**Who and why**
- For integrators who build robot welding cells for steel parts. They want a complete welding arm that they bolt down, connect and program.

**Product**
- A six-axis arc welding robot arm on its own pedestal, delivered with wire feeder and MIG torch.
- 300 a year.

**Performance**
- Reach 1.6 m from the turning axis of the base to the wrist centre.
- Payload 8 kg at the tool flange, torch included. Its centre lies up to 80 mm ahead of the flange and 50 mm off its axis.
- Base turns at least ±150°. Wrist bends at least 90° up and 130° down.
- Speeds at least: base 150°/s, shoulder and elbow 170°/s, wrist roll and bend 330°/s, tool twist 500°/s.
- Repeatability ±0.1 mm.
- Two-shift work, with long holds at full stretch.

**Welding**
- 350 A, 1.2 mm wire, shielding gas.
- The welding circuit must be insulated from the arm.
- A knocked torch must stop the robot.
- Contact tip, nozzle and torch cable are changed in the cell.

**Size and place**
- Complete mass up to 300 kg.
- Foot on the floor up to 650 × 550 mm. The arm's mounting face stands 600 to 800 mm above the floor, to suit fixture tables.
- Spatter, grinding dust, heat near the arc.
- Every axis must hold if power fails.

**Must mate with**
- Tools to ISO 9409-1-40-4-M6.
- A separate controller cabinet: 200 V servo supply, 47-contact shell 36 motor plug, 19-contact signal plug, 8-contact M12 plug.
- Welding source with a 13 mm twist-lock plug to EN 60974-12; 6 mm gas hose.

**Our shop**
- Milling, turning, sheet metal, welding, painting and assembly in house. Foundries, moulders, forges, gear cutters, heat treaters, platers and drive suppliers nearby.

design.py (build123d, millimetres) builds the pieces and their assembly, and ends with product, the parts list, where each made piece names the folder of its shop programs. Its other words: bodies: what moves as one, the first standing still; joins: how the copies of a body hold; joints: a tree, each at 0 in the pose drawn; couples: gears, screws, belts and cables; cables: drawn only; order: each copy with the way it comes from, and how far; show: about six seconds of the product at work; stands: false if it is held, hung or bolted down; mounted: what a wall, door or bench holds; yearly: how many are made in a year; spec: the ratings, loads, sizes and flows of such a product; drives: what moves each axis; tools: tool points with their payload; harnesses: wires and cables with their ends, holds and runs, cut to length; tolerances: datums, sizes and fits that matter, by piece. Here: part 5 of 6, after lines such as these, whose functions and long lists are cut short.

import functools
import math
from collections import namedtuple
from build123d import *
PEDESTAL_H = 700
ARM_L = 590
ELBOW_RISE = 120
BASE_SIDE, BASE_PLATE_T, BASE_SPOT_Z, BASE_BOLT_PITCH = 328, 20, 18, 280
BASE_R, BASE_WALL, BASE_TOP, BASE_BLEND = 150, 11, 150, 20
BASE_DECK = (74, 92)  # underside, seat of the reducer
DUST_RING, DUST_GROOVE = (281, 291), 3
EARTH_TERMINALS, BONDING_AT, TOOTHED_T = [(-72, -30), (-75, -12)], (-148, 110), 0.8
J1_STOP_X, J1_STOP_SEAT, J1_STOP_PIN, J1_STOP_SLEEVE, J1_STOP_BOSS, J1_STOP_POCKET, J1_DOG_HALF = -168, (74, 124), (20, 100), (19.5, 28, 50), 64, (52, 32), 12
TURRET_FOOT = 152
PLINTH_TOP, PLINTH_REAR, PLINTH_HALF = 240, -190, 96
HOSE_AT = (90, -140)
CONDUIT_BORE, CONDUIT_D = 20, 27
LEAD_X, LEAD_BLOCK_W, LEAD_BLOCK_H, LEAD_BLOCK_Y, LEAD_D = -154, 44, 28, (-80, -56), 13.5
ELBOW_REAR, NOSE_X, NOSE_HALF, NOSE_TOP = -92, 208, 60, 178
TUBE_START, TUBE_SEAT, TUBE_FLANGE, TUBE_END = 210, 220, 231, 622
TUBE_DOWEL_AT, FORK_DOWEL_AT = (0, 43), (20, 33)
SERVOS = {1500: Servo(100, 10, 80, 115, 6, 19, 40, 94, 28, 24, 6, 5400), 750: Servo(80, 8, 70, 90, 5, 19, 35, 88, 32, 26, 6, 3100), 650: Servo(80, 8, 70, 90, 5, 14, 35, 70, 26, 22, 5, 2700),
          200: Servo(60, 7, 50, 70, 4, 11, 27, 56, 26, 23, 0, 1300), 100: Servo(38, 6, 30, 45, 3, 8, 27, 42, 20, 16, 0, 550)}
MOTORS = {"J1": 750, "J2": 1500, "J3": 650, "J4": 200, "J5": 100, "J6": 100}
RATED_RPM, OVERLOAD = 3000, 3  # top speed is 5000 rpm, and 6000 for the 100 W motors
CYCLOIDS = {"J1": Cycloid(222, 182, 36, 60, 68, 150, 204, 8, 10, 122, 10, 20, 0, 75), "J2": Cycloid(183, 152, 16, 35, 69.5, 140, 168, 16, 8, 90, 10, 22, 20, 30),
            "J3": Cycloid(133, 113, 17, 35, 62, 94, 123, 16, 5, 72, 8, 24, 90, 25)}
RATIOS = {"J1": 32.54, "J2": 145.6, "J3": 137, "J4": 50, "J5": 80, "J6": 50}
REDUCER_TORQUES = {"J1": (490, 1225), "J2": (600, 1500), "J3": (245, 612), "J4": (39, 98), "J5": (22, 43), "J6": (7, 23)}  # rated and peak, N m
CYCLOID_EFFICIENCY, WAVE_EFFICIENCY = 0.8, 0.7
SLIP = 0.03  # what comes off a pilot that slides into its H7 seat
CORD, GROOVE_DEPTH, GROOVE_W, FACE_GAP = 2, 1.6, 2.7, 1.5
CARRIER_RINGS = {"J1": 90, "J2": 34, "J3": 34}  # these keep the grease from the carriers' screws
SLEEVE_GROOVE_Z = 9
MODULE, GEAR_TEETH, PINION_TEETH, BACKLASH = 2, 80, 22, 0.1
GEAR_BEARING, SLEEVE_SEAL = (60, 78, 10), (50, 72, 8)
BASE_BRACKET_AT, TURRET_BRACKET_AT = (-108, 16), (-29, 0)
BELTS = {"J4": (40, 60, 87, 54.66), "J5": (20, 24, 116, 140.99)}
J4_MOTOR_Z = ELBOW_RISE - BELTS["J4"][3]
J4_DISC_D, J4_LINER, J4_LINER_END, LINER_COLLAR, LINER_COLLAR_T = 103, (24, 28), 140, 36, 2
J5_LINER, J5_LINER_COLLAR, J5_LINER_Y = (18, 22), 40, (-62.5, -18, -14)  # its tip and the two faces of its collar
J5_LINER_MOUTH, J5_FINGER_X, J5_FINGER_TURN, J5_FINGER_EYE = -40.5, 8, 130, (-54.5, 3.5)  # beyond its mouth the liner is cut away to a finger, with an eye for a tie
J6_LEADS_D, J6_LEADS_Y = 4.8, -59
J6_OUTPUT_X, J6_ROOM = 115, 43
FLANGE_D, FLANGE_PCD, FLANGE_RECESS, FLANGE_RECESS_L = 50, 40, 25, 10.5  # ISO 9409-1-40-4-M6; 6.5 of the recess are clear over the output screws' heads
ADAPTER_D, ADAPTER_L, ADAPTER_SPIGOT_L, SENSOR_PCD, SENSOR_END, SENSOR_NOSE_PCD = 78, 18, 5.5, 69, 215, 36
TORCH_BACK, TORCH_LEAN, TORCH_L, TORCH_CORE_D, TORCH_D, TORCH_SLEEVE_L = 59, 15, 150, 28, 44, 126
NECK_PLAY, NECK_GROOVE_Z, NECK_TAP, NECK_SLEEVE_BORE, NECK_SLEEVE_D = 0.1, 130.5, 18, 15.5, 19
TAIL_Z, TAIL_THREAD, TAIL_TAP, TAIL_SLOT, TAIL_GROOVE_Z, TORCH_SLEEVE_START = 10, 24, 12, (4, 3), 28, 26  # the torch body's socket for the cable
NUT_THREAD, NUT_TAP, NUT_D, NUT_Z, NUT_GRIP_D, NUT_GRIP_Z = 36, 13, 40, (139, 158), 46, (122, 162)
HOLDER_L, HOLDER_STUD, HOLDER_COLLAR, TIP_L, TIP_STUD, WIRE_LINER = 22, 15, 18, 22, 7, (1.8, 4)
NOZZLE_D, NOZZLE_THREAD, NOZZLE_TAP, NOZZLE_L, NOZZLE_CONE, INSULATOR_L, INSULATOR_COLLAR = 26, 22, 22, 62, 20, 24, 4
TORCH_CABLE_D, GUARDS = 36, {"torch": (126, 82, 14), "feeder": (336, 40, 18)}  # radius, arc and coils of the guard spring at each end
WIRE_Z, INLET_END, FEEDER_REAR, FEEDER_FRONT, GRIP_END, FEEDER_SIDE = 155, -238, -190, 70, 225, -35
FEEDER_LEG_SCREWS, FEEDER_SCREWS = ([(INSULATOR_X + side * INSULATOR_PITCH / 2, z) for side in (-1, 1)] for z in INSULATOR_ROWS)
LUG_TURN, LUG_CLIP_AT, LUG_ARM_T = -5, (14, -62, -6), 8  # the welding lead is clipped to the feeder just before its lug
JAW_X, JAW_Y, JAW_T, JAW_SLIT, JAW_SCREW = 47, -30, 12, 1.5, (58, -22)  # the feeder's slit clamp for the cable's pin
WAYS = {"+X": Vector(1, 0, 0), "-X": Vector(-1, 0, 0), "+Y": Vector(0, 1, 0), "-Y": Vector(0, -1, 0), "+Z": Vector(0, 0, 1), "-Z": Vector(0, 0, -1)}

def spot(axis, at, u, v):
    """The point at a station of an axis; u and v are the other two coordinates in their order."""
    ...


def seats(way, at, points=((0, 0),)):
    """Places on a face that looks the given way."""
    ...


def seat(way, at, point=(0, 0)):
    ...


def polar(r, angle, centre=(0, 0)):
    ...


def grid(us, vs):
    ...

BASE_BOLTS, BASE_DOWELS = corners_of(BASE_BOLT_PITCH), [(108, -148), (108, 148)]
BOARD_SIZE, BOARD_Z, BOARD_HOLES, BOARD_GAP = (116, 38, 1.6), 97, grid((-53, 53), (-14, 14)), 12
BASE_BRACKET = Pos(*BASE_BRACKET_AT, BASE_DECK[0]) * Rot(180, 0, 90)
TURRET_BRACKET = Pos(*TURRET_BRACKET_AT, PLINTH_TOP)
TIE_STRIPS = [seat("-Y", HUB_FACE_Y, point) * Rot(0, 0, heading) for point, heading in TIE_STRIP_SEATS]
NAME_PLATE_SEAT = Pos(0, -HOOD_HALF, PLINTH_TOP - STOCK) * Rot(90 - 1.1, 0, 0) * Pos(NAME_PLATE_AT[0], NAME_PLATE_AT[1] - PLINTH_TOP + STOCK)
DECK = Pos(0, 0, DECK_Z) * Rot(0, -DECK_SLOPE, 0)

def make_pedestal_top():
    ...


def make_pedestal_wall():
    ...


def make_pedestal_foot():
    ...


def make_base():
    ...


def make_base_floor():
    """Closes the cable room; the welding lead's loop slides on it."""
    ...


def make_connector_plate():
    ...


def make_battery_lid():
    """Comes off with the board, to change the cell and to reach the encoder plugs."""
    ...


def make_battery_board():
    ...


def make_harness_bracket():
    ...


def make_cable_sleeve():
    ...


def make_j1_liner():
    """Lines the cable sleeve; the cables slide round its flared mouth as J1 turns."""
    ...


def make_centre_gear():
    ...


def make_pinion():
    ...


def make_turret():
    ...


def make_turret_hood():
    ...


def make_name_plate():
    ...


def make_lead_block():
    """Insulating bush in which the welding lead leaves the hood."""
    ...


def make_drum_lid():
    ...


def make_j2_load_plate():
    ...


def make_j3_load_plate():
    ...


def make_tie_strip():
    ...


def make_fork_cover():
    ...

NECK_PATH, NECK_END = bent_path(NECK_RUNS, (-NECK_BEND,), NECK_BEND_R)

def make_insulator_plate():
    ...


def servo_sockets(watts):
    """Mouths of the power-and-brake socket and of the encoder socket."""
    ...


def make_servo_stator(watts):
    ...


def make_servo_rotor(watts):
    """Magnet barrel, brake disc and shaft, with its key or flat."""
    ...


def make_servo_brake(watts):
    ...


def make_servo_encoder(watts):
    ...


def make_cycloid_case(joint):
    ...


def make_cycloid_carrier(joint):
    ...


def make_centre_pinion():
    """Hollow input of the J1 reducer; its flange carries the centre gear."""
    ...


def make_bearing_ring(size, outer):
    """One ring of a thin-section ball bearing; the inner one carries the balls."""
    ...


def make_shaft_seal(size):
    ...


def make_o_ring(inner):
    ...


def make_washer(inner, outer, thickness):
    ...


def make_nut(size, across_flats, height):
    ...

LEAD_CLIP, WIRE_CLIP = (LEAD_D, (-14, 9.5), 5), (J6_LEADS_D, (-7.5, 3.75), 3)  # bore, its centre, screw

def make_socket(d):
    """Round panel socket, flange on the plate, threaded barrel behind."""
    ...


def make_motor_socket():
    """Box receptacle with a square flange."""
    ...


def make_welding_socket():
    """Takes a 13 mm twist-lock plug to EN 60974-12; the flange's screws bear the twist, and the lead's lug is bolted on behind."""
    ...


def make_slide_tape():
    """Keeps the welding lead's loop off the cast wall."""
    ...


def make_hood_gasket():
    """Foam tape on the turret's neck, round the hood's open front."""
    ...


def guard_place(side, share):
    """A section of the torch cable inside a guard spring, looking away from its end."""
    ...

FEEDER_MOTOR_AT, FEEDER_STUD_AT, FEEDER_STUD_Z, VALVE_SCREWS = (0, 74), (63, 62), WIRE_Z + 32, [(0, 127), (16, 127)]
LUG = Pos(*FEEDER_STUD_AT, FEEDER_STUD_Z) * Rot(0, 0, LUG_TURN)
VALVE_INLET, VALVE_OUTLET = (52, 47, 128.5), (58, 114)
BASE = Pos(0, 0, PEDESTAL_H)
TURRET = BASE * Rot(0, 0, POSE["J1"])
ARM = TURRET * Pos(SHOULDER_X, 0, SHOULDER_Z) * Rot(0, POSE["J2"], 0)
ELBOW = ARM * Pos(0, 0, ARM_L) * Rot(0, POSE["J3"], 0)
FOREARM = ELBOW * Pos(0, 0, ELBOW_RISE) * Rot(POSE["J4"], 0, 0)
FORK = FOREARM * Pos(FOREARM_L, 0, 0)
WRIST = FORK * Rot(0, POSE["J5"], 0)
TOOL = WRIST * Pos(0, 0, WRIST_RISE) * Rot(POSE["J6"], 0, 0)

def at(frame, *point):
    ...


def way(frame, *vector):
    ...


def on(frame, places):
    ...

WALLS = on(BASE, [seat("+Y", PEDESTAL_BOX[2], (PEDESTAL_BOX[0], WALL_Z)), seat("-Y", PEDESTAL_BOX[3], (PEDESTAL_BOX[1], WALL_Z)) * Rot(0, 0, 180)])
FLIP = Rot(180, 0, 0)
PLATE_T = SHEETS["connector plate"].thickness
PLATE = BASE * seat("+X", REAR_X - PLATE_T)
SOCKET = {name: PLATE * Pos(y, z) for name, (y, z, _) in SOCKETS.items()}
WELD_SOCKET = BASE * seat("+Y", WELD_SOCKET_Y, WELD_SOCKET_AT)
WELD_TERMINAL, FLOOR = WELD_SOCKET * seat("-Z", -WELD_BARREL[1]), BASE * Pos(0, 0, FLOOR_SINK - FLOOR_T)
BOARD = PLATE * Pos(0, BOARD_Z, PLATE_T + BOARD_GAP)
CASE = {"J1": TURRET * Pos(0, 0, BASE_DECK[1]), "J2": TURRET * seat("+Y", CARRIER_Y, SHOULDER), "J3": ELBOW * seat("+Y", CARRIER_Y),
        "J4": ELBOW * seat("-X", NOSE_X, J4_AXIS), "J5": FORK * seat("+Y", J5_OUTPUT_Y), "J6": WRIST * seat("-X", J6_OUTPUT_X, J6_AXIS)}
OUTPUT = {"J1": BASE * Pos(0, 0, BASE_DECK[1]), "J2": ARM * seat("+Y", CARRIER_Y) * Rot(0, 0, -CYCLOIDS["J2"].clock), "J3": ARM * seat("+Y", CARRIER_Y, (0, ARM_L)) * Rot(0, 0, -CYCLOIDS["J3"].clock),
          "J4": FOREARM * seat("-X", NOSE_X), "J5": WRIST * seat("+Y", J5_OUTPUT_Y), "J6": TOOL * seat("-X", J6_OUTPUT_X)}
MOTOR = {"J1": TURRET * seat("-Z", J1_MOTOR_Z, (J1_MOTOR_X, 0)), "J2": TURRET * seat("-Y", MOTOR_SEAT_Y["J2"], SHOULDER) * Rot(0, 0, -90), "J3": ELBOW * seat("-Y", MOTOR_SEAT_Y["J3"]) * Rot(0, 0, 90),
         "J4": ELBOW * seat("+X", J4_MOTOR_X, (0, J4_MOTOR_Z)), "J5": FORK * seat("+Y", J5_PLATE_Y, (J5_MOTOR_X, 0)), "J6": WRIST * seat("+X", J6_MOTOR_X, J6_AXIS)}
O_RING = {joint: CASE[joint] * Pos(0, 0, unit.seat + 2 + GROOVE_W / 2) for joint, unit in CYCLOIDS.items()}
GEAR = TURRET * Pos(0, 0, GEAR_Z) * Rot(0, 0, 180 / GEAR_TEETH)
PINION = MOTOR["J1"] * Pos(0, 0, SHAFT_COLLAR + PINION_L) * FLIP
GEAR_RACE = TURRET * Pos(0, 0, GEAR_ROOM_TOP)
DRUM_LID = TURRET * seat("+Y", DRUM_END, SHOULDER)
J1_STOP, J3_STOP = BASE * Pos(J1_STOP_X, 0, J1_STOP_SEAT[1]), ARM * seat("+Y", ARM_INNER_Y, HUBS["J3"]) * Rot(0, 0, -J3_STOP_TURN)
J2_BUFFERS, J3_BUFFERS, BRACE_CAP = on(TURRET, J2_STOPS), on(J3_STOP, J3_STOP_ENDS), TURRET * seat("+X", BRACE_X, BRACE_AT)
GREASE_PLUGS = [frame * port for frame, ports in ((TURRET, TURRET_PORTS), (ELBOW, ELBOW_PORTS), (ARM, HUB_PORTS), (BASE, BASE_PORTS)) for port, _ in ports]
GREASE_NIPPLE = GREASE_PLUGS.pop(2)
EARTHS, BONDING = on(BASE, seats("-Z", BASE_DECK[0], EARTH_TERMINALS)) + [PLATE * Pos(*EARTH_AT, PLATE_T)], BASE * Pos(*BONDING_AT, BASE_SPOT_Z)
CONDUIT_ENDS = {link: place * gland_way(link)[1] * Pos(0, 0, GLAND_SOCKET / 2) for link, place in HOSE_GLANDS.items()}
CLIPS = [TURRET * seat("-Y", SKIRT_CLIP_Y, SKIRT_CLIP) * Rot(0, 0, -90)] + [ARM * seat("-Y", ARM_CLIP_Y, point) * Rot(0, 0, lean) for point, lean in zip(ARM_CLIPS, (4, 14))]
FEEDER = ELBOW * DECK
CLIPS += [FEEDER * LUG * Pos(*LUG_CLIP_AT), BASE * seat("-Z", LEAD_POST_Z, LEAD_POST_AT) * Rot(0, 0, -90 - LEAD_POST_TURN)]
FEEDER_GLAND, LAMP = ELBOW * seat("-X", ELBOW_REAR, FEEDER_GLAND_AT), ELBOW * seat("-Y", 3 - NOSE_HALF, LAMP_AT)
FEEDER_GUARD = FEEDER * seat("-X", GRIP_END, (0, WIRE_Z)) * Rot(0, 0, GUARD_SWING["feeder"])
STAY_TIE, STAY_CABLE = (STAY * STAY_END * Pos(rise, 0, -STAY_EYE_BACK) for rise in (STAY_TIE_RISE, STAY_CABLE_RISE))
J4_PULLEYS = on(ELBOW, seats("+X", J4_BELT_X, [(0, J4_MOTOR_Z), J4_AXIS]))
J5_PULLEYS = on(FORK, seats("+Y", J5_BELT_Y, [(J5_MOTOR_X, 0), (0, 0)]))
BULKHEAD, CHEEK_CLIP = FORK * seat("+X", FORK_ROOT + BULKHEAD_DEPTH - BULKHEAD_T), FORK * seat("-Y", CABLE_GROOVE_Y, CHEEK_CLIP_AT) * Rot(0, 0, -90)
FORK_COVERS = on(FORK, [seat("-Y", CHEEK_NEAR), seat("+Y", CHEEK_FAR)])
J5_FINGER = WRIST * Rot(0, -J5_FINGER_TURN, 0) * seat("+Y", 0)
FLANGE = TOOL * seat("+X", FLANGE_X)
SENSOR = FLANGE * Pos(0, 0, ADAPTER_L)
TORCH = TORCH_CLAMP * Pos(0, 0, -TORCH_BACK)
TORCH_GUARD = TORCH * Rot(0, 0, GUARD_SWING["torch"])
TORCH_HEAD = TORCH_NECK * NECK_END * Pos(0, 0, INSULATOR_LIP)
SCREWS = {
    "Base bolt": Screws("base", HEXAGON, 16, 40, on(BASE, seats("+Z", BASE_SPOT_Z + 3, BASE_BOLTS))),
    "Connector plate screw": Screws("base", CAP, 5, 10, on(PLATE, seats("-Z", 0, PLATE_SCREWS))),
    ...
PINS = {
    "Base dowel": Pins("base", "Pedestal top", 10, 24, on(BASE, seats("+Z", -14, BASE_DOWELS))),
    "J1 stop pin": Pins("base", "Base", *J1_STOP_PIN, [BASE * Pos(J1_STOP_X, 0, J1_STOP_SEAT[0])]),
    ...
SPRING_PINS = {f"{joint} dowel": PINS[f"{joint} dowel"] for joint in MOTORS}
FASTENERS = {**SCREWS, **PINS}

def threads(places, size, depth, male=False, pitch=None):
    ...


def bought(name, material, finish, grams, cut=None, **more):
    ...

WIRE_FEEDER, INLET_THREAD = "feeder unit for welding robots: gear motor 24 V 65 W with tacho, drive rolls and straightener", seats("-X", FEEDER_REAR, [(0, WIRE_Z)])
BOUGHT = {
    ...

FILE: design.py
    "Feeder frame": bought(WIRE_FEEDER, "aluminium", "#55585a paint", 1900, threads([seat("-Z", WIRE_Z - JAW_T, JAW_SCREW)], 6, JAW_T - JAW_SLIT / 2) + threads(seats("+Z", FEEDER_STUD_Z, [FEEDER_STUD_AT]), 8, 20)
                           + threads(seats("-Y", FEEDER_SIDE, FEEDER_SCREWS), 8, 20) + threads(seats("+X", 44, VALVE_SCREWS), 4, 9) + threads(INLET_THREAD, 12, 13) + threads([LUG * Pos(*LUG_CLIP_AT)], 5, LUG_ARM_T)),
    "Feeder door": bought(WIRE_FEEDER, "PC", "black plastic", 35), "Feeder motor": bought(WIRE_FEEDER, "steel", "black paint", 650), "Feeder knob": bought(WIRE_FEEDER, "PA6", "black plastic", 15),
    "Feeder inlet": bought("quick coupling M12 for a wire conduit", "brass", "brass", 120, threads(INLET_THREAD, 12, 12, True)),
    "Gas valve": bought("solenoid gas valve 24 V 5 W, push-in ports for 6 mm hose", "brass", "black plastic", 130),
    **{name: {"bought": f"{screw.standard} M{screw.size}x{screw.length}"} for name, screw in SCREWS.items()},
    **{name: {"bought": f"ISO2338 {pin.d}x{pin.length}"} for name, pin in PINS.items() if name not in SPRING_PINS},
    **{name: bought(f"coiled spring pin ISO8750 {pin.d}x{pin.length}", "spring steel", "bright steel", pin.d ** 2 * pin.length / 270) for name, pin in SPRING_PINS.items()},
}
# Pilots and solid dowels that go in at once hold close positions: a point on each, and its zone's diameter
CLOSE_ZONE, RIM_ZONE, JIG_ZONE = 0.02, 0.025, 0.05
POSITIONS = {"J4 output disc": {((J4_DISC_D - SLIP) / 2, 0, 6): RIM_ZONE, (*TUBE_DOWEL_AT, 6): CLOSE_ZONE},
             "Forearm tube": {(TUBE_SEAT - 3, J4_DISC_D / 2, 0): CLOSE_ZONE, (TUBE_SEAT + 3, *TUBE_DOWEL_AT): CLOSE_ZONE},
             "Tool flange": {(FLANGE_RECESS / 2, 0, 12): CLOSE_ZONE, (0, FLANGE_PCD / 2, 12): CLOSE_ZONE},
             "Sensor adapter": {((FLANGE_RECESS - SLIP) / 2, 0, -3): CLOSE_ZONE, (0, FLANGE_PCD / 2, 3): CLOSE_ZONE},
             "Torch bracket": {(side * SENSOR_NOSE_PCD / 2, 0, 2): JIG_ZONE for side in (-1, 1)}}
PLANNED_THREADS = {"Torch neck": {"threads": threads([NECK_END], 12, NECK_TAP)}, "Tip holder": {"threads": threads([Pos(0, 0, -3)], 12, HOLDER_STUD - 3, True) + threads([Pos(0, 0, HOLDER_L)], 6, 8)},
                   "Torch body": {"threads": threads([Pos(0, 0, TORCH_L)], NUT_THREAD, NUT_TAP, True) + threads(seats("-Z", TAIL_Z), TAIL_THREAD, TAIL_TAP, True)},
                   "Neck nut": {"threads": threads(seats("-Z", NUT_Z[0]), NUT_THREAD, NUT_TAP)},
                   "Gas nozzle": {"threads": threads([FLIP], NOZZLE_THREAD, NOZZLE_TAP)}}


def first(*names):
    return [f"{name}-1" for name in names]


def copies(name, count=0, start=1):
    return [f"{name}-{k}" for k in range(start, start + (count or len(FASTENERS[name].places)))]


def stator_parts(joint):
    return first(f"{joint} stator", f"{joint} brake", f"{joint} encoder")


FEEDER_PARTS = first("Feeder frame", "Feeder door", "Feeder motor", "Feeder knob")
FEEDER_END_PARTS = first("Feeder cable grip", "Feeder cable end", "Feeder cable guard")
LINKS = {
    "base": first("Base"),
    "turret": first("Turret", "J1 reducer case", "J1 O-ring", "J1 motor O-ring", "J1 shaft seal", "Gear bearing outer ring", "Turret hood", "Name plate", "Lead block", "Drum lid", "Conduit gland", "Lead clip", "J2 reducer case",
                    "Hood gasket", "Brace cap", "Grease nipple", "J2 O-ring", "J2 shaft seal") + ["Harness bracket-2"] + copies("J2 buffer", 2) + copies("Grease plug", 3) + stator_parts("J1") + stator_parts("J2"),
    "J1 gear": first("J1 reducer input", "Centre gear", "Gear bearing inner ring"),
    "J1 rotor": first("J1 rotor", "Pinion", "Pinion washer"),
    "J2 rotor": first("J2 rotor", "J2 reducer input"),
    "lower arm": first("Lower arm", "J2 reducer carrier", "J3 reducer carrier", "J3 stop block") + copies("Hub O-ring", 2) + copies("Tie strip", 2) + copies("Lead clip", 2, 2)
                 + copies("J2 load plate", 3) + copies("J3 load plate", 3) + copies("J3 buffer", 2) + copies("Grease plug", 2, 6),
    "elbow": first("Elbow housing", "J3 reducer case", "J3 O-ring", "J3 shaft seal", "Elbow top cover", "Elbow side cover", "Lamp bezel", "Lamp lens", "Lamp nut", "Feeder gland", "J4 reducer case", "J4 motor bracket",
                   "J4 belt", "Feeder bracket", "Feeder insulator", "Feeder inlet", "Gas valve", "Stay foot", "Stay rod", "Stay tie", "Lug washer") + ["Elbow gland-1", "Lead clip-4"] + copies("Grease plug", 2, 4)
             + copies("Insulator nut", 2) + copies("Insulator sleeve", 4) + copies("Insulator plate", 2) + stator_parts("J3") + stator_parts("J4") + FEEDER_PARTS + FEEDER_END_PARTS,
    "J3 rotor": first("J3 rotor", "J3 reducer input"),
    "J4 input": first("J4 reducer input", "J4 input pulley"),
    "J4 rotor": first("J4 rotor", "J4 motor pulley"),
    "forearm": first("Forearm tube", "J4 reducer output", "J4 output disc", "J4 liner", "Fork", "Fork bulkhead", "Bulkhead gland", "Bulkhead nut", "Cheek clip", "J5 reducer case", "J5 motor plate", "J5 belt", "Trunnion", "Wrist bearing inner ring")
               + copies("Fork cover", 2) + stator_parts("J5"),
    "J5 input": first("J5 reducer input", "J5 input pulley"),
    "J5 rotor": first("J5 rotor", "J5 motor pulley"),
    "wrist": first("Wrist body", "J5 reducer output", "Wrist bearing outer ring", "J5 liner", "Wrist head", "J6 reducer case") + stator_parts("J6"),
    "J6 rotor": first("J6 rotor", "J6 reducer input"),
    "flange": first("Tool flange", "J6 reducer output", "Sensor adapter", "Shock sensor", "Torch bracket", "Torch clamp", "Torch body", "Torch sleeve", "Torch neck", "Tip holder",
                    "Neck cone", "Neck nut", "Nut grip", "Neck O-ring", "Neck sleeve", "Wire liner", "Contact tip", "Nozzle insulator", "Gas diffuser", "Gas nozzle",
                    "Cable O-ring", "Torch cable end", "Torch cable guard", "Union nut"),
}


def put(names, frame=None, side="+Z", travel=40):
    """A step of the order: the pieces come from one side of a frame."""
    step = {"put": [names if names[0] == "@" else f"{names}-1"] if isinstance(names, str) else names}
    return step if frame is None else {**step, "from": way(frame, *WAYS[side]), "travel": travel}


def each(name, places, travel, start=1):
    return [put([f"{name}-{k}"], place, "+Z", travel) for k, place in enumerate(places, start)]


def screw_in(*names):
    steps = []
    for name in names:
        sides = {}
        for copy, place in zip(copies(name), SCREWS[name].places):
            sides.setdefault(tuple(way(place)), []).append(copy)
        steps += [{"put": found, "from": list(side), "travel": SCREWS[name].length + 5} for side, found in sides.items()]
    return steps


def press_in(*names):
    return [put(copies(name), PINS[name].places[0], "+Z", PINS[name].length + 5) for name in names]


def fasten_link(joint):
    """The reducer's pilot alone centres the link; the spring pins are driven in beside the started screws, which are then tightened."""
    return [*screw_in(f"{joint} {'carrier' if joint in CYCLOIDS else 'output'} screw"), put(copies(f"{joint} dowel"), OUTPUT[joint], "-Z", 45)]


def slip_in(name, centre):
    """Screws that the driver brings onto their axes from outside their ring, and then runs in straight."""
    steps = []
    for copy, place in zip(copies(name), SCREWS[name].places):
        up, out = Vector(way(place)), place.position - centre.position
        steps.append({"put": [copy], "path": [at(Pos(up * (SCREWS[name].length + 0.5))), at(Pos((out - up * out.dot(up)).normalized() * 80))]})
    return steps


def aside(name, steps, frame, side, travel):
    """A group that is built on the bench and then fitted."""
    return [{"group": name, "steps": steps}, put(f"@{name}", frame, side, travel)]


def servo(joint):
    return put(stator_parts(joint) + first(f"{joint} rotor"))


def wave_unit(joint):
    return first(f"{joint} reducer case", f"{joint} reducer output", f"{joint} reducer input")


def cycloid_steps(joint):
    unit = [put(first(f"{joint} reducer case", f"{joint} reducer carrier")), put(f"{joint} O-ring", CASE[joint])]
    return [put(f"{joint} shaft seal", CASE[joint], "-Z", 60), *aside(f"{joint} reducer", unit, CASE[joint], "-Z", 90), *screw_in(f"{joint} case screw")]


def coaxial_motor_steps(joint):
    unit = [servo(joint), put(f"{joint} reducer input", MOTOR[joint]), *screw_in(f"{joint} input gear screw")]
    return [*aside(f"{joint} motor", unit, MOTOR[joint], "-Z", 210), *screw_in(f"{joint} motor screw")]


# Each endless belt is hung on the motor's flanged pulley, slid onto the plain one with the motor slack, and tensioned in the motor's slots with a spring balance, not wound.
# The robot is lowered onto the pedestal, not the pedestal raised
ORDER = [
    put("Base"), put(first("Base O-ring", "Dust ring"), BASE, "+Z", 80), *press_in("J1 stop pin"), put("J1 stop sleeve", BASE, "+Z", 60), put("Slide tape", BASE, "-Z", 80),
    *aside("turret", [
        put("Turret"), put("J1 shaft seal", BASE, "-Z", 80),
        *aside("J1 reducer", [put(first("J1 reducer case", "J1 reducer carrier", "J1 reducer input")), put("J1 O-ring", BASE), put("Centre gear", BASE), *screw_in("Centre gear screw"),
                              put(first("Gear bearing inner ring", "Gear bearing outer ring"), BASE)], BASE, "-Z", 70),
        *screw_in("J1 case screw")], BASE, "+Z", 80),
    *fasten_link("J1"), *aside("sleeve", [put("Cable sleeve"), put("Sleeve O-ring", BASE, "+Z", 150)], BASE, "-Z", 230),
    put("Harness bracket", BASE, "-Z", 80), *screw_in("Sleeve screw", "Base bracket screw"), put("J1 liner", BASE, "+Z", 190),
    put("J1 motor O-ring", BASE, "+Z", 60), *aside("J1 motor", [servo("J1"), put("Pinion", MOTOR["J1"]), put("Pinion washer", MOTOR["J1"]), *screw_in("Pinion screw")], BASE, "+Z", 100), *screw_in("J1 motor screw"),
    put(["Harness bracket-2", "Lead block-1", "Conduit gland-1"], BASE, "+Z", 20), *screw_in("Turret bracket screw", "Lead block screw"), *each("J2 buffer", J2_BUFFERS, 20),
    put("Brace cap", BRACE_CAP, "+Z", 20), put("Hood gasket", TURRET, "-X", 10),
    *cycloid_steps("J2"), *coaxial_motor_steps("J2"),
    *aside("lower arm", [put("Lower arm"), put(copies("Hub O-ring", 2), ARM, "+Y", 50),
                         *aside("J3 stop", [put("J3 stop block"), *each("J3 buffer", J3_BUFFERS, 20)], ARM, "+Y", 20), *screw_in("J3 stop screw")], ARM, "-Y", 100),
    put(copies("J2 load plate", 3), ARM, "-Y"), *fasten_link("J2"),
    *[put([f"Tie strip-{k}"], ARM * strip, "-X", 160) for k, strip in enumerate(TIE_STRIPS, 1)], *screw_in("Tie strip screw"),
    *aside("elbow", [
        put("Elbow housing"), *cycloid_steps("J3"),
        *aside("J4 reducer", [put(wave_unit("J4")), put("J4 input pulley", ELBOW, "-X"), *screw_in("J4 pulley screw")], ELBOW, "+X", 80), *screw_in("J4 case screw"),
        *aside("J4 motor", [servo("J4"), put("J4 motor bracket", ELBOW, "+X", 110), *screw_in("J4 motor screw"), put("J4 motor pulley", ELBOW, "+X"), *screw_in("J4 set screw")], ELBOW, "+Y", 110),
        {"put": ["J4 belt-1"], "in_place": "wound"}, *screw_in("J4 bracket screw"), *coaxial_motor_steps("J3"),
        put(first("Lamp bezel", "Lamp lens"), LAMP), {"put": ["Lamp nut-1"], "path": [at(Pos(Vector(way(LAMP)) * -26)), at(Pos(Vector(way(ELBOW * DECK)) * 100))]},
        put("Elbow gland", LAMP), put("Feeder gland", FEEDER_GLAND)], ARM, "+Y", 60),
    put(copies("J3 load plate", 3), ARM, "-Y"), *fasten_link("J3"),
    *aside("J4 output", [put("J4 output disc"), put("J4 liner", FOREARM, "-X"), *press_in("Tube dowel")], FOREARM, "+X", 90), *fasten_link("J4"),
    put("Forearm tube", FOREARM, "+X"), *slip_in("Tube screw", FOREARM),
    *aside("wrist", [
        put("Fork"), *aside("bulkhead", [put("Fork bulkhead"), put("Bulkhead gland", BULKHEAD), put("Bulkhead nut", BULKHEAD, "-Z")], FORK, "-X", 40), *screw_in("Bulkhead screw"), *press_in("Fork dowel"),
        put("Wrist body", FORK, "+X", 110), put(wave_unit("J5"), FORK, "+Y"), *screw_in("J5 case screw"), *fasten_link("J5"), put("J5 liner", FORK, "-Y"),
        *aside("trunnion", [put("Trunnion"), put(first("Wrist bearing inner ring", "Wrist bearing outer ring"), FORK, "+Y")], FORK, "-Y", 40), *screw_in("Trunnion screw"),
        *aside("J5 motor", [servo("J5"), put("J5 motor plate", FORK, "+Y"), *screw_in("J5 motor screw"), put("J5 motor pulley", FORK, "+Y"), *screw_in("J5 motor set screw")], FORK, "+Y", 100),
        put("J5 input pulley", FORK, "+Y"), *screw_in("J5 input set screw"), {"put": ["J5 belt-1"], "in_place": "wound"}, *screw_in("J5 plate screw")], FORK, "+X", 40),
    *slip_in("Fork screw", FOREARM),
    *aside("wrist head", [
        put("Wrist head"), put(first("J6 reducer case", "J6 reducer output"), WRIST, "-X", 60), *screw_in("J6 case screw"),
        *aside("J6 motor", [servo("J6"), put("J6 reducer input", MOTOR["J6"]), *screw_in("J6 set screw")], WRIST, "-X", 40), *screw_in("J6 motor screw"),
        *aside("flange", [put("Tool flange"), *press_in("Flange dowel")], FLANGE, "+Z", 40), *fasten_link("J6")], WRIST, "+X", 90),
    *screw_in("Wrist head screw"), put("Cheek clip", CHEEK_CLIP), *screw_in("Cheek clip screw"),
    *each("Grease plug", GREASE_PLUGS, 15), put("Grease nipple", GREASE_NIPPLE, "+Z", 15),
    put(copies("Earth washer", 2), BASE, "-Z", 80), put("Bonding washer", BASE), *screw_in("Earth terminal screw", "Bonding bolt"),
    *aside("welding socket", [put("Welding socket"), put("Welding socket washer", WELD_TERMINAL), *screw_in("Welding socket bolt")], WELD_SOCKET, "+Z", 50), *screw_in("Welding socket screw"),
    put(["Lead clip-5"], BASE, "-Z", 50), *screw_in("Base clip screw"),
    *aside("connector plate", [
        put("Connector plate"), put(first("Motor socket", "Signal socket", "Feeder socket", "Gas union"), PLATE, "-Z"), *screw_in("Motor socket screw", "Earth screw"),
        put(["Earth washer-3"], PLATE), put(first("Socket nut", "Feeder socket nut", "Gas union nut", "Earth nut"), PLATE)], PLATE, "-Z", 50),
    *screw_in("Connector plate screw"),
    *aside("battery lid", [put("Battery lid"), put(copies("Standoff", 4), PLATE), *screw_in("Standoff screw"), put("Battery board", PLATE), *screw_in("Board screw")], PLATE, "-Z", 50),
    *screw_in("Battery lid screw"), put("Base floor", BASE, "-Z", 20), *screw_in("Floor screw"),
    put("Turret hood", BASE, "+Z", 170), *slip_in("Hood screw", BASE), put("Name plate", TURRET * NAME_PLATE_SEAT, "+Z", 20), *screw_in("Name plate screw"), put("Drum lid", DRUM_LID), *screw_in("Drum lid screw"),
    put("Elbow side cover", ELBOW, "+Y"), put("Elbow top cover", FEEDER), *each("Fork cover", FORK_COVERS, 30), *screw_in("Side cover screw", "Top cover screw", "Fork cover screw"),
    *aside("pedestal", [put("Pedestal foot"), put("Pedestal wall", BASE), put(["Pedestal wall-2"], BASE, "+Y"), put("Pedestal top", BASE), *press_in("Base dowel")], BASE, "-Z", 40),
    *[{"put": [f"Base washer-{k}"], "path": [[0, 0, 20], [x, y, 0]]} for k, (x, y) in enumerate(BASE_BOLTS, 1)], *slip_in("Base bolt", BASE),
    put("Feeder bracket", FEEDER), *screw_in("Feeder foot screw"),
    *aside("feeder", [put(FEEDER_PARTS), *aside("insulator", [put("Feeder insulator"), put(copies("Insulator sleeve", 4), FEEDER, "-Y")], FEEDER, "-Y", 40),
                      put(["Insulator plate-2"], FEEDER, "-Y"), put("Feeder inlet", FEEDER, "-X"), put("Gas valve", FEEDER, "+X"), put("Lug washer", FEEDER),
                      *screw_in("Feeder screw", "Valve screw", "Welding lead bolt")], FEEDER, "+Z", 60),
    *screw_in("Insulator screw"), put("Insulator plate", FEEDER, "+Y", 15), put(copies("Insulator nut", 2), FEEDER, "+Y", 12),
    *aside("stay", [put("Stay foot"), put("Stay rod", ELBOW, "+X"), *screw_in("Stay clamp screw")], ELBOW, "+Z", 30), *screw_in("Stay screw"),
    put("Sensor adapter", FLANGE), *screw_in("Adapter screw"), put("Shock sensor", FLANGE), *slip_in("Sensor screw", FLANGE),
    put("Torch bracket", FLANGE), *screw_in("Torch bracket screw"), *aside("clamp", [put("Torch clamp"), *press_in("Clamp dowel")], TORCH, "-Z", 20), *screw_in("Clamp foot screw"),
    *aside("torch body", [put("Torch body"), put("Torch sleeve", TORCH, "-Z", 130), *press_in("Neck dowel")], TORCH, "-Z", 100), *screw_in("Clamp screw"),
    put("Neck O-ring", TORCH), put("Cable O-ring", TORCH, "-Z"),
    *aside("neck", [put("Torch neck"), put("Neck cone", TORCH, "-Z"), *[{**put(name), "along": "Torch neck-1"} for name in ("Neck nut", "Nut grip", "Neck sleeve")]], TORCH, "+Z", 40),
    *[put(name, TORCH_HEAD, "+Z", 70) for name in ("Nozzle insulator", "Tip holder", "Contact tip", "Gas diffuser", "Gas nozzle")],
    put(FEEDER_END_PARTS, FEEDER, "+X", 30), *screw_in("Power pin screw"),
    {"put": ["Wire liner-1"], "in_place": "threaded"}, put(first("Torch cable end", "Torch cable guard", "Union nut"), TORCH, "-Z", 30),
    {"put": ["Stay tie-1"], "in_place": "tied"}, *each("Lead clip", CLIPS[:4], 20), *screw_in("Turret clip screw", "Arm clip screw", "Feeder clip screw"),
]

# Each axis: the links that it joins, its frame and direction, and its speed
AXES = {"J1": ("base", "turret", TURRET, "+Z", 170), "J2": ("turret", "lower arm", ARM, "+Y", 190), "J3": ("lower arm", "elbow", ELBOW, "+Y", 190),
        "J4": ("elbow", "forearm", FOREARM * Pos(NOSE_X, 0, 0), "+X", 370), "J5": ("forearm", "wrist", WRIST, "+Y", 375), "J6": ("wrist", "flange", TOOL * Pos(J6_OUTPUT_X, 0, 0), "+X", 600)}
SHAFTS = {"J1 gear": ("turret", GEAR), "J1 rotor": ("turret", MOTOR["J1"]), "J2 rotor": ("turret", MOTOR["J2"]), "J3 rotor": ("elbow", MOTOR["J3"]), "J4 input": ("elbow", J4_PULLEYS[1]),
          "J4 rotor": ("elbow", MOTOR["J4"]), "J5 input": ("forearm", J5_PULLEYS[1]), "J5 rotor": ("forearm", MOTOR["J5"]), "J6 rotor": ("wrist", MOTOR["J6"])}


def torques(joint):
    """What the motor gives through its gearing, or what the reducer bears if that is less."""
    small, large, *_ = {"J1": (PINION_TEETH, GEAR_TEETH), **BELTS}.get(joint, (1, 1))
    geared = MOTORS[joint] / (RATED_RPM * math.pi / 30) * large / small * RATIOS[joint] * (CYCLOID_EFFICIENCY if joint in CYCLOIDS else WAVE_EFFICIENCY)
    rated, peak = REDUCER_TORQUES[joint]
    return {"rated": min(math.floor(geared), rated), "peak": min(math.floor(OVERLOAD * geared), peak)}


def reduction(joint, shaft, ratio):
    return {"follows": f"{joint} {shaft}", "drive": joint, "ratio": ratio, "between": first(f"{joint} reducer input", f"{joint} reducer {'carrier' if joint in CYCLOIDS else 'output'}"), "unit": True}


# ---------------------------------------------------------------- wiring

def end(copy, by, place, **more):
    return {"on": copy, "by": by, "at": at(place), "out": way(place), "row": way(place, 1, 0, 0), **more}


def hold(place, **by):
    return {**by, "at": at(place), "along": way(place)}


def led(frame, *points):
    return [at(frame, *point) for point in points]


def covered(cover, *via):
    return {"via": list(via), "cover": cover}


# Each motor: power plug and what its contacts bear, phase wire and rated current, brake wire and current
Supply = namedtuple("Supply", "plug contact wire amps brake_wire brake")
MOTOR_WIRES = {"J1": Supply("Mini-Fit 2x3", 13, "AWG16", 4, "AWG24", 0.42), "J2": Supply("Mega-Fit 2x3", 23, "AWG14", 8.2, "AWG16", 0.81), "J3": Supply("Mini-Fit 2x3", 13, "AWG18", 3.6, "AWG26", 0.42),
               "J4": Supply("Micro-Fit 2x3", 5, "AWG22", 1.6, "AWG26", 0.36), "J5": Supply("Micro-Fit 2x3", 5, "AWG24", 1.1, "AWG26", 0.3), "J6": Supply("Micro-Fit 2x3", 5, "AWG24", 1.1, "AWG26", 0.3)}
PLUGGED = list(MOTORS)[:4]
ARM_CABLE, WRIST_CABLE = (0.08, 3.2), (0.05, 2.6)  # encoder cables: core section, diameter
SUPPLY_CORE = "0.14 mm2"  # the encoders' 5 V pair, as heavy as their plugs take
# The feeder's tacho and the shock sensor's stop contact have a screened cable and a socket of their own.
FEEDER_NETS = [("TACHO_SUPPLY+", "red", 0.05), ("TACHO_SUPPLY-", "black", 0.05), ("TACHO+", "blue", 0.01), ("TACHO-", "violet", 0.01), ("SHOCK+", "white", 0.02), ("SHOCK-", "brown", 0.02),
               ("FEEDER_SCREEN", "grey", 0)]
FEEDER_CABLE, FEEDER_PINS = (0.08, 3.4), range(1, len(FEEDER_NETS) + 1)


def row(number):
    return range(6 * number + 1, 6 * number + 7)


def motor_wires(joint, start, pins, to, to_pins=row(0)):
    supply = MOTOR_WIRES[joint]
    cores = [(f"{joint}_{phase}", f"{supply.wire} PTFE 600 V {colour}", supply.amps) for phase, colour in zip("UVW", ("red", "white", "black"))]
    cores += [("PE", f"{supply.wire} PTFE green-yellow", 0), (f"{joint}_BRAKE", f"{supply.brake_wire} PTFE yellow", supply.brake), ("BRAKE_0V", f"{supply.brake_wire} PTFE blue", supply.brake)]
    return [[net, f"{start}.{pin}", f"{to}.{to_pin}", wire, current] for pin, to_pin, (net, wire, current) in zip(pins, to_pins, cores)]


def data_pair(joint):
    return [(f"{joint}_SD_P", "blue", 0.02), (f"{joint}_SD_N", "violet", 0.02)]


def encoder_nets(joint):
    """The last is the screen's drain wire, which runs unbroken from the encoder's case to the amplifier's."""
    return [("+5V", f"red {SUPPLY_CORE}", 0.1), ("GND", f"black {SUPPLY_CORE}", 0.1), ("VBAT", "pink", 0.001), *data_pair(joint), ("SCREEN", "grey", 0)]


def screened(nets, size, start, pins, to, to_pins):
    supply = f", supply pair {SUPPLY_CORE}" if SUPPLY_CORE in nets[0][1] else ""
    return {"kind": f"{len(nets)}x{size[0]} screened robot cable, PTFE, twisted pairs{supply}", "d": size[1], "from": start, "to": to,
            "cores": [[net, str(pin), str(to_pin), colour, amps] for pin, to_pin, (net, colour, amps) in zip(pins, to_pins, nets)]}


def encoder_cable(joint, size, start, to, pins=row(0), to_pins=row(0)):
    return screened(encoder_nets(joint), size, start, pins, to, to_pins)


def pair(net, start, first_pin, to, to_pin, size, amps, colours=("brown", "blue")):
    return [[net + sign, f"{start}.{first_pin + k}", f"{to}.{to_pin + k}", f"{size} {colours[k]}", amps] for k, sign in enumerate("+-")]


def earth_ring(copy, place):
    return end(copy, "ring M5", place * Pos(0, 0, TOOTHED_T) * seat("-X", 0), row=way(place))


def motor_ends(joint):
    power, encoder = on(MOTOR[joint], servo_sockets(MOTORS[joint]))
    carrier, supply = f"{joint} encoder-1" if MOTORS[joint] == 100 else f"{joint} brake-1", MOTOR_WIRES[joint]
    more = {"fitted_in_place": True, "keyed": "by its length and axis label", **({"exit": way(MOTOR[joint])} if joint == "J2" else {})}
    return {f"{joint} power": end(carrier, supply.plug, power, amps=supply.contact, **more), f"{joint} encoder": end(carrier, "JST GH 6", encoder, **more)}


SOCKET_BACK = {name: place * Pos(0, 0, 14) for name, place in SOCKET.items()}
WRIST_POWER, WRIST_SIGNAL = on(ELBOW, seats("-X", 66, grid((-9, 9.5), (J4_MOTOR_Z + 48.5,))))
J6_POWER, J6_SIGNAL = on(FORK, seats("-X", -108, grid((-46,), (8, -9))))
ON_STRIP = (0, 2 + CONDUIT_D / 2)
EARTH_WIRE, WIRED = "AWG12 PTFE green-yellow", {"after": "Cheek clip screw-1"}

ARM_HARNESS = {
    "name": "Arm", **WIRED,
    "ends": {"power": end("Connector plate-1", "heavy-duty 47", SOCKET_BACK["motor"], drawn="Motor socket-1", amps=13, mm2=3.3, fitted_in_place=True),
             "earth": earth_ring("Earth terminal screw-1", EARTHS[0]),
             "gas in": end("Gas union-1", "fitting", SOCKET_BACK["gas"]),
             "feedback": end("Connector plate-1", "M12 8", SOCKET_BACK["feeder"], drawn="Feeder socket-1", fitted_in_place=True),
             **{f"{joint} board": {"board": "Battery board-1", "ref": joint, "keyed": "by its axis label"} for joint in MOTORS},
             **{name: plug for joint in PLUGGED for name, plug in motor_ends(joint).items()},
             "wrist power": end("J4 motor bracket-1", "Micro-Fit 2x6", WRIST_POWER, fitted_in_place=True, mates="Forearm.power"),
             "wrist signal": end("J4 motor bracket-1", "DF11 12", WRIST_SIGNAL, fitted_in_place=True, mates="Forearm.signal"),
             "lamp": end("Lamp bezel-1", "JST PH 2", LAMP * seat("-Z", -22)),
             "feeder": end("Feeder motor-1", "Micro-Fit 2x2", FEEDER * seat("-X", -34, (-9, FEEDER_MOTOR_AT[1] - 6)), fitted_in_place=True),
             "feeder signal": end("Feeder motor-1", "Micro-Fit 2x4", FEEDER * seat("-X", -34, (-9, FEEDER_MOTOR_AT[1] + 6)), fitted_in_place=True),
             "gas out": end("Gas valve-1", "fitting", FEEDER * seat("-X", VALVE_INLET[0] - 14, VALVE_INLET[1:]))},
    "holds": {"base tie": hold(BASE * seat("+X", BASE_BRACKET_AT[0] + 10, (3.5, 22)), tie="Harness bracket-1"),
              "turret tie": hold(TURRET * seat("+Z", PLINTH_TOP + 52, (-13.5, 0)), tie="Harness bracket-2"),
              "neck": hold(TURRET * seat("-Z", 305, (75, 10))),
              "turret gland": hold(CONDUIT_ENDS["turret"], by="Conduit gland-1"),
              "lower tie": hold(ARM * TIE_STRIPS[0] * seat("+X", 133, ON_STRIP), tie="Tie strip-1"),
              "upper tie": hold(ARM * TIE_STRIPS[1] * seat("-X", 142, ON_STRIP), tie="Tie strip-2"),
              "elbow gland": hold(CONDUIT_ENDS["elbow"] * FLIP, by="Elbow gland-1"),
              "elbow low": hold(ELBOW * seat("-X", 112, (28, 10))),
              "elbow high": hold(ELBOW * seat("-X", 60, (44, 100))),
              "feeder gland": hold(FEEDER_GLAND * Pos(0, 0, 8), by="Feeder gland-1"),
              "feeder fork": hold(FEEDER * seat("+X", -85, (-9, FEEDER_MOTOR_AT[1])))},
    "runs": [["power", 200, "base tie"], ["earth", 210, "power"], ["feedback", 195, "base tie"], *[[f"{joint} board", 235, "base tie"] for joint in MOTORS],
             ["base tie", 360, *led(BASE, (-40, -3, 26), (-6, -6, 70), (-6, -6, 220)), "turret tie"],
             ["gas in", 570, *led(BASE, (-150, -25, 40), (-50, -30, 24), (8, -10, 75), (8, -10, 220)), "turret tie"],
             ["turret tie", 90, *led(TURRET, (-22, 8, 330)), "J1 power"], ["turret tie", 190, *led(TURRET, (0, -10, 345), (20, -25, 335), (0, -22, 312)), "J1 encoder"],
             covered("ties", "turret tie", 165, *led(TURRET, (30, 8, 350)), "neck"),
             ["neck", 170, *led(TURRET, (92, 25, 275), (125, 30, 320), (150, 50, 345)), "J2 power"], ["neck", 195, *led(TURRET, (92, 15, 270), (135, 20, 315), (165, 45, 345)), "J2 encoder"],
             covered("ties", "neck", 282, *led(TURRET, (85, -15, 240), (90, -70, 218), (90, -115, 205), (*HOSE_AT, PLINTH_TOP)), "turret gland"),
             covered(f"conduit {CONDUIT_BORE}", "turret gland", 660, *led(ARM, (40, -275, -110), (75, -305, -10), (10, -235, 60)), "lower tie", 243, "upper tie",
                     550, *led(ARM, (20, -215, ARM_L - 55), (130, -270, ARM_L - 50), (205, -200, ARM_L - 80)), "elbow gland"),
             ["elbow gland", 150, *led(ELBOW, (154, -35, 17), (138, 8, 11)), "elbow low"], ["elbow low", 100, *led(ELBOW, (85, 62, 30)), "J4 power"], ["elbow low", 130, *led(ELBOW, (80, 66, 25)), "J4 encoder"],
             ["elbow low", 130, *led(ELBOW, (88, 44, 40), (88, 44, 85)), "elbow high"], ["elbow high", 80, "J3 power"], ["elbow high", 105, "J3 encoder"],
             ["elbow high", 160, *led(ELBOW, (35, 20, 115), (70, -10, 132)), "lamp"], covered("ties", "elbow high", 180, *led(ELBOW, (0, 20, 80)), "feeder gland"),
             covered("spiral", "feeder gland", 397, *led(ELBOW, (-165, 0, 40), (-232, 0, 34), (-254, 0, 70), (-231, -5, 112), (-150, -9, 152)), "feeder fork"),
             ["feeder fork", 45, "feeder"], ["feeder fork", 45, "feeder signal"],
             ["feeder gland", 405, *led(ELBOW, (-160, 12, 72), (-190, 25, 125), (-150, 38, 195)), "gas out"],
             ["elbow high", 115, *led(ELBOW, (32, 40, 102), (20, 16, 108), (34, -6, 112)), "wrist power"], ["elbow high", 110, *led(ELBOW, (32, 46, 102), (18, 26, 106), (34, 8, 112)), "wrist signal"]],
    "wires": [*[wire for k, joint in enumerate(PLUGGED) for wire in motor_wires(joint, "power", row(k), f"{joint} power")],
              *motor_wires("J5", "power", row(4), "wrist power"), *motor_wires("J6", "power", (31, 32, 33, 28, 34, 30), "wrist power", row(1)), ["PE", "power.35", "earth.1", EARTH_WIRE],
              *pair("LAMP", "power", 36, "lamp", 1, "AWG26 PTFE", 0.02), *pair("FEED", "power", 38, "feeder", 1, "AWG20 PTFE", 2.7), *pair("VALVE", "power", 40, "feeder", 3, "AWG26 PTFE", 0.2)],
    "cables": [*[encoder_cable(joint, ARM_CABLE, f"{joint} board", f"{joint} encoder") for joint in PLUGGED],
               encoder_cable("J5", ARM_CABLE, "J5 board", "wrist signal"), encoder_cable("J6", ARM_CABLE, "J6 board", "wrist signal", to_pins=row(1)),
               screened(FEEDER_NETS, FEEDER_CABLE, "feedback", FEEDER_PINS, "feeder signal", FEEDER_PINS),
               {"kind": "PU hose 6x4, black", "d": 6, "from": "gas in", "to": "gas out"}]}

# The forearm's harness is clamped in its gland on the bench, and a cord draws its two plugs through tube and liner as the wrist is offered up.
# It parts under the elbow's top cover, so that a new J4 belt passes between the plugs; in the power plug the two earth contacts stand between phases and brakes.
FOREARM_ENDS = {"power": end("J4 motor bracket-1", "Micro-Fit 2x6", WRIST_POWER * FLIP, mates="Arm.wrist power"),
                "signal": end("J4 motor bracket-1", "DF11 12", WRIST_SIGNAL * FLIP, mates="Arm.wrist signal"), **motor_ends("J5"),
                "J6 power": end("Fork-1", MOTOR_WIRES["J6"].plug, J6_POWER, fitted_in_place=True, mates="J6 leads.power", keyed="by its length and axis label"),
                "J6 signal": end("Fork-1", "DF11 6", J6_SIGNAL, fitted_in_place=True, mates="J6 leads.signal")}
FOREARM_HARNESS = {
    "name": "Forearm", "after": "Bulkhead nut-1", "ends": {name: {**plug, **WIRED} for name, plug in FOREARM_ENDS.items()},
    "holds": {"J4 tie": hold(ELBOW * seat("+X", 104, (0, J4_MOTOR_Z + 47.5)), tie="J4 motor bracket-1", **WIRED), "bulkhead": hold(BULKHEAD * Pos(0, 0, 9), by="Bulkhead gland-1"),
              "window": hold(FORK * seat("-Y", -28, (-170, 0)))},
    "runs": [["power", 33, "J4 tie", 570, *led(ELBOW, (140, 0, ELBOW_RISE), (220, 0, ELBOW_RISE)), "bulkhead", 47, "window"], ["signal", 36, "J4 tie"],
             ["window", 60, *led(FORK, (-160, -58, 0)), "J5 power"], ["window", 72, *led(FORK, (-153, -56, -9)), "J5 encoder"],
             ["window", 85, *led(FORK, (-158, -52, 14), (-135, -50, 14)), "J6 power"], ["window", 82, *led(FORK, (-158, -48, -16), (-135, -49, -16)), "J6 signal"]],
    "wires": [*motor_wires("J5", "power", row(0), "J5 power"), *motor_wires("J6", "power", row(1), "J6 power")],
    "cables": [encoder_cable("J5", WRIST_CABLE, "signal", "J5 encoder"), encoder_cable("J6", WRIST_CABLE, "signal", "J6 signal", row(1))]}

# The J6 leads cross J5 untwisted, in a sleeved coil under the near fork cover that winds and unwinds like a clock spring between a clip on the fork and the liner's finger.
J5_COIL = [tuple(spot("Y", y, *polar(r, turn))) for r, turn, y in ((28, 225, -45), *[(27, 300 + 60 * k, -46 - 1.75 * k) for k in range(8)], (19, 775, J6_LEADS_Y))]
J5_TAIL = [tuple(spot("Y", y, *polar(r, J5_FINGER_TURN + turn))) for r, turn, y in ((16, 50, -56), (10, 90, -45), (5, 130, -33), (5, 160, -14))]

J6_LEADS = {
    "name": "J6 leads", **WIRED,
    "ends": {"power": end("Fork-1", MOTOR_WIRES["J6"].plug, J6_POWER * FLIP, fitted_in_place=True, mates="Forearm.J6 power"), "signal": end("Fork-1", "DF11 6", J6_SIGNAL * FLIP, mates="Forearm.J6 signal"),
             "motor": end("J6 encoder-1", "lead", MOTOR["J6"] * servo_sockets(MOTORS["J6"])[1], pitch=1.2)},
    "holds": {"cheek": hold(CHEEK_CLIP * seat("+Y", 0, WIRE_CLIP[1]), by="Cheek clip-1"), "wrist": hold(J5_FINGER * seat("-Y", 0, ((J5_LINER[1] + J6_LEADS_D) / 2, J6_LEADS_Y)) * Rot(-27, 0, 0), tie="J5 liner-1")},
    "runs": [["power", 52, "cheek"], ["signal", 51, "cheek"], covered("sleeve", "cheek", 304, *led(FORK, *J5_COIL), "wrist"),
             ["wrist", 142, *led(WRIST, *J5_TAIL, (-6, -2, 14), (-14, -2, 36)), "motor"]],
    "wires": motor_wires("J6", "power", row(0), "motor"), "cables": [encoder_cable("J6", WRIST_CABLE, "signal", "motor", to_pins=row(1))]}

SIGNAL_NETS = [("+5V", f"red {SUPPLY_CORE}", 0.6), ("GND", f"black {SUPPLY_CORE}", 0.6), *[net for joint in MOTORS for net in data_pair(joint)], ("SCREEN", "grey", 0)]
SIGNAL_PINS = range(1, len(SIGNAL_NETS) + 1)
SIGNAL_HARNESS = {
    "name": "Signal", "after": "Connector plate screw-1",
    "ends": {"socket": end("Connector plate-1", "M23 19", SOCKET_BACK["signal"], drawn="Signal socket-1"), "board": {"board": "Battery board-1", "ref": "J7"}},
    "runs": [["socket", 150, *led(BASE, (-185, 48, 88)), "board"]],
    "cables": [screened(SIGNAL_NETS, (0.08, 4.8), "socket", SIGNAL_PINS, "board", SIGNAL_PINS)]}

# The welding lead is fine-stranded torsion cable in a sleeve; it takes J1's turn between a clip in the base and the lead block, with a loop that lies on the acetal floor.
WELDING_LEAD = {
    "name": "Welding lead", **WIRED,
    "ends": {"socket": end("Welding socket bolt-1", "ring M10", WELD_TERMINAL * seat("+X", 0), row=way(WELD_TERMINAL), amps=350, mm2=70, fitted_in_place=True, after="Welding socket screw-1"),
             "feeder": end("Welding lead bolt-1", "ring M8", FEEDER * LUG * seat("-Y", 0), row=way(FEEDER), amps=350, mm2=70, fitted_in_place=True, after="Feeder clip screw-1")},
    "holds": {"block": hold(TURRET * seat("-Y", sum(LEAD_BLOCK_Y) / 2, (LEAD_X, PLINTH_TOP + LEAD_BLOCK_H / 2)), by="Lead block-1"),
              **{f"clip {k}": hold(clip * seat("+Y", 0, LEAD_CLIP[1]), by=f"Lead clip-{k}") for k, clip in enumerate(CLIPS, 1)}},
    "runs": [["socket", 108, "clip 5"],
             covered("sleeve", "clip 5", 960, *led(BASE, (25, 95, 14), (90, 55, 14), (70, -5, 20), (9, 6, 78), (8, 8, 232)),
                     *led(TURRET, (12, 20, 290), (-30, 58, 310), (-125, 58, 280), (-160, 10, 256)), "block"),
             ["block", 215, *led(TURRET, (-135, -152, 215)), "clip 1", 502, *led(TURRET, (45, -180, 212), (85, -205, 275)), *led(ARM, (-55, -212, 20)), "clip 2", 225, "clip 3",
              680, *led(ARM, (-74.5, -208, 513), (-60, -208, 580), (-1, -208, 653)), *led(ELBOW, (-55, -185, 161), (-48, -155, 245), (-15, -100, 310)), "clip 4", 51, "feeder"]],
    "wires": [["WELD+", "socket.1", "feeder.1", "70 mm2 silicone black", 240]]}


def jumper(name, start, length, points, to, **carries):
    """A harness of one run between two units on the same link."""
    return {"name": name, "ends": {"a": start, "b": to}, "runs": [["a", length, *points, "b"]], **carries}


# The controller stands in a cabinet of its own; each rail enters by a socket of the base's connector box.
#   Motor socket: six servo amplifiers, 200 V three-phase, for J1 to J6 at 4, 8.2, 3.6, 1.6, 1.1 and 1.1 A; the stop button opens their contactor.
#     At peak they give 12, 22, 10.8, 4.8, 3.3 and 3.3 A. J2 and the main earth take the socket's 23 A contacts; the Mini-Fit plugs have the high-current contacts.
#   Motor socket: 24 V, 2.6 A, through six relay outputs to the brakes, which close when the stop circuit drops them.
#   Motor socket: feeder drive 24 V, 2.7 A; 24 V outputs for gas valve, 0.2 A, and servo lamp.
#   Feeder socket: supply and input of the feeder's tacho, and the shock sensor's break contact in the stop circuit, on three twisted pairs in a screen.
#   Signal socket: 5 V, 0.6 A, six serial pairs and the screen, over the battery board to the encoders; the board's 3.6 V cell keeps their turn counts.
#   Welding socket: the welding source, 350 A at most, through welding lead, feeder frame, torch cable, torch body and neck to the contact tip; the work is the return.
HARNESSES = [
    ARM_HARNESS, FOREARM_HARNESS, J6_LEADS, SIGNAL_HARNESS, WELDING_LEAD,
    jumper("Earth strap", earth_ring("Earth terminal screw-2", EARTHS[1]), 225, led(BASE, (-150, 0, 55), (-205, 34, 24)), earth_ring("Earth nut-1", EARTHS[2]),
           wires=[["PE", "a.1", "b.1", EARTH_WIRE]], after="Earth terminal screw-2"),
    jumper("Gas loop", end("Gas valve-1", "fitting", FEEDER * seat("+Y", 34, VALVE_OUTLET)), 600,
           led(FEEDER, (85, 75, 70), (106, 85, 12), (138, 80, -8), (173, 60, 18), (201, 15, 62), (216, -34, 129), (196, -26, 186)),
           end("Feeder cable grip-1", "fitting", FEEDER * seat("+X", 150, (0, WIRE_Z + 28))), cables=[{"kind": "PU hose 6x4, green", "d": 6, "from": "a", "to": "b"}]),
    jumper("Valve leads", end("Feeder frame-1", "lead", FEEDER * seat("+X", 32, (22, 78)), pitch=2), 60, led(FEEDER, (50, 16, 66)),
           end("Gas valve-1", "lead", FEEDER * seat("-Z", 92, (56, 8)), pitch=2), wires=pair("VALVE", "a", 1, "b", 1, "AWG22", 0.2)),
    jumper("Shock feed", end("Feeder frame-1", "bullet", FEEDER * seat("+Y", 24, (34, 150))), 530, led(FEEDER, (70, 90, 100), (118, 62, 22), (172, 28, 63), (233, -26, 120), (228, -30, 170)),
           end("Feeder cable grip-1", "lead", FEEDER * seat("+Z", WIRE_Z + 22, (168, -2))), wires=[["SHOCK+", "a.1", "b.1", "1.5 mm2 silicone red", 0.02]]),
    jumper("Shock return", end("Feeder frame-1", "bullet", FEEDER * seat("+Y", 24, (34, 162))), 355, led(FEEDER, (112, 42, 129), (179, 45, 87), (224, 42, 124), (210, 32, 175)),
           end("Feeder cable grip-1", "lead", FEEDER * seat("+Z", WIRE_Z + 21, (182, 3))), wires=[["SHOCK-", "a.1", "b.1", "1.5 mm2 silicone brown", 0.02]]),
    jumper("Sensor lead", end("Shock sensor-1", "M8 4", SENSOR * seat("+Y", 36, (0, 14))), 90, led(TORCH, (-18, 32, -1)),
           end("Torch cable end-1", "lead", TORCH * seat("+Y", TORCH_CABLE_D / 2 + 1, (0, -3)), pitch=2), wires=pair("SHOCK", "a", 1, "b", 1, "AWG22 silicone", 0.02, ("red", "brown")))]


def passing(body, place):
    return [body, at(place), way(place)]


def arch(body, frame, *points):
    """The inner points of a curve, each heading from the one before to the one after."""
    return [[body, at(frame, *point), way(frame, *(Vector(after) - Vector(before)))] for before, point, after in zip(points, points[1:], points[2:])]


# The torch cable sheathes the liner through which the welding wire is pushed; current, gas and the shock sensor's pair run in its jacket.
# Beyond the stay 800 of it hang free in a bow to the left: enough to turn round from the torch's guard, on three diameters' inner radius,
# over the whole of J5's travel; the bow rides on the elbow
# As with any cable led outside the wrist, the cell's program keeps J4 and J6 from winding it round the wrist.
CABLES = [{"d": TORCH_CABLE_D, "finish": "#5a4e38 rubber",
           "through": [passing("elbow", FEEDER_GUARD * guard_place("feeder", 1)), ["elbow", at(STAY_CABLE), way(ELBOW, 1, 0.4, -0.07)],
                       *arch("elbow", ELBOW, (568, 85, 319), (636, 143, 320), (693, 293, 339), (779, 351, 348), (880, 338, 337), (943, 258, 317), (978, 37, 308)),
                       passing("flange", TORCH_GUARD * guard_place("torch", 1) * FLIP)]}]


if __name__ == "__main__":
    wall, bracket, strip, fork_cover = make_pedestal_wall(), make_harness_bracket(), make_tie_strip(), make_fork_cover()
    j2_plate, j3_plate, insulator_plate = make_j2_load_plate(), make_j3_load_plate(), make_insulator_plate()
    assembly = Compound(children=[
        BASE * Pos(0, 0, -PEDESTAL_H) * make_pedestal_foot(),  # Pedestal foot-1
        *[place * wall for place in WALLS],  # Pedestal wall
        BASE * make_pedestal_top(),  # Pedestal top-1
        *[place * make_washer(17, 30, 3) for place in on(BASE, seats("+Z", BASE_SPOT_Z, BASE_BOLTS))],  # Base washer
        BASE * make_base(),  # Base-1
        FLOOR * make_base_floor(),  # Base floor-1
        BASE * make_slide_tape(),  # Slide tape-1
        J1_STOP * make_washer(*J1_STOP_SLEEVE),  # J1 stop sleeve-1
        BASE * Pos(0, 0, BASE_TOP - DUST_GROOVE) * make_washer(*DUST_RING, TURRET_FOOT - BASE_TOP + DUST_GROOVE),  # Dust ring-1
        BASE * Pos(0, 0, BASE_DECK[0]) * make_cable_sleeve(),  # Cable sleeve-1
        BASE * Pos(0, 0, BASE_DECK[0]) * make_j1_liner(),  # J1 liner-1
        *[place * bracket for place in (BASE * BASE_BRACKET, TURRET * TURRET_BRACKET)],  # Harness bracket
        PLATE * make_connector_plate(),  # Connector plate-1
        PLATE * make_battery_lid(),  # Battery lid-1
        SOCKET["motor"] * FLIP * make_motor_socket(),  # Motor socket-1
        SOCKET["signal"] * FLIP * make_socket(30),  # Signal socket-1
        SOCKET["feeder"] * FLIP * make_socket(16),  # Feeder socket-1
        WELD_SOCKET * make_welding_socket(),  # Welding socket-1
        WELD_TERMINAL * make_washer(10.5, 23, 2.5),  # Welding socket washer-1
        SOCKET["gas"] * FLIP * make_socket(12),  # Gas union-1
        SOCKET["signal"] * Pos(0, 0, PLATE_T) * make_nut(30, 36, 5),  # Socket nut-1
        SOCKET["feeder"] * Pos(0, 0, PLATE_T) * make_nut(16, 19, 5),  # Feeder socket nut-1
        SOCKET["gas"] * Pos(0, 0, PLATE_T) * make_nut(12, 17, 5),  # Gas union nut-1
        *[place * make_washer(5.3, 10, TOOTHED_T) for place in EARTHS],  # Earth washer
        EARTHS[2] * Pos(0, 0, TOOTHED_T) * make_nut(5, 8, 4.7),  # Earth nut-1
        BONDING * make_washer(8.4, 15, TOOTHED_T),  # Bonding washer-1
        *[place * make_nut(3, 5.5, BOARD_GAP) for place in on(BOARD, seats("+Z", -BOARD_GAP, BOARD_HOLES))],  # Standoff
        BOARD * make_battery_board(),  # Battery board-1
        OUTPUT["J1"] * make_cycloid_carrier("J1"),  # J1 reducer carrier-1
        CASE["J1"] * make_cycloid_case("J1"),  # J1 reducer case-1
        GEAR * Pos(0, 0, 2) * make_centre_pinion(),  # J1 reducer input-1
        O_RING["J1"] * make_o_ring(CYCLOIDS["J1"].body - 2 * CORD),  # J1 O-ring-1
        OUTPUT["J1"] * Pos(0, 0, -FACE_GAP / 2) * make_o_ring(CARRIER_RINGS["J1"]),  # Base O-ring-1
        BASE * Pos(0, 0, BASE_DECK[0] + SLEEVE_GROOVE_Z + GROOVE_W / 2) * make_o_ring(SLEEVE_SEAL[0] - 2 * CORD),  # Sleeve O-ring-1
        MOTOR["J1"] * Pos(0, 0, 4 - FACE_GAP / 2) * make_o_ring(SERVOS[750].pilot - 2 * CORD),  # J1 motor O-ring-1
        GEAR * make_centre_gear(),  # Centre gear-1
        GEAR_RACE * make_bearing_ring(GEAR_BEARING, False),  # Gear bearing inner ring-1
        GEAR_RACE * make_bearing_ring(GEAR_BEARING, True),  # Gear bearing outer ring-1
        GEAR_RACE * seat("-Z", GEAR_BEARING[2] + SLEEVE_SEAL[2] + 2) * make_shaft_seal(SLEEVE_SEAL),  # J1 shaft seal-1
        PINION * make_pinion(),  # Pinion-1
        PINION * FLIP * make_washer(6.4, 25, 2),  # Pinion washer-1
        MOTOR["J1"] * make_servo_stator(MOTORS["J1"]),  # J1 stator-1
        MOTOR["J1"] * make_servo_rotor(MOTORS["J1"]),  # J1 rotor-1
        MOTOR["J1"] * make_servo_brake(MOTORS["J1"]),  # J1 brake-1
        MOTOR["J1"] * make_servo_encoder(MOTORS["J1"]),  # J1 encoder-1
        TURRET * make_turret(),  # Turret-1
        TURRET * make_turret_hood(),  # Turret hood-1
        TURRET * make_hood_gasket(),  # Hood gasket-1
        TURRET * NAME_PLATE_SEAT * make_name_plate(),  # Name plate-1
        TURRET * Pos(LEAD_X, 0, PLINTH_TOP) * make_lead_block(),  # Lead block-1
        DRUM_LID * make_drum_lid(),  # Drum lid-1
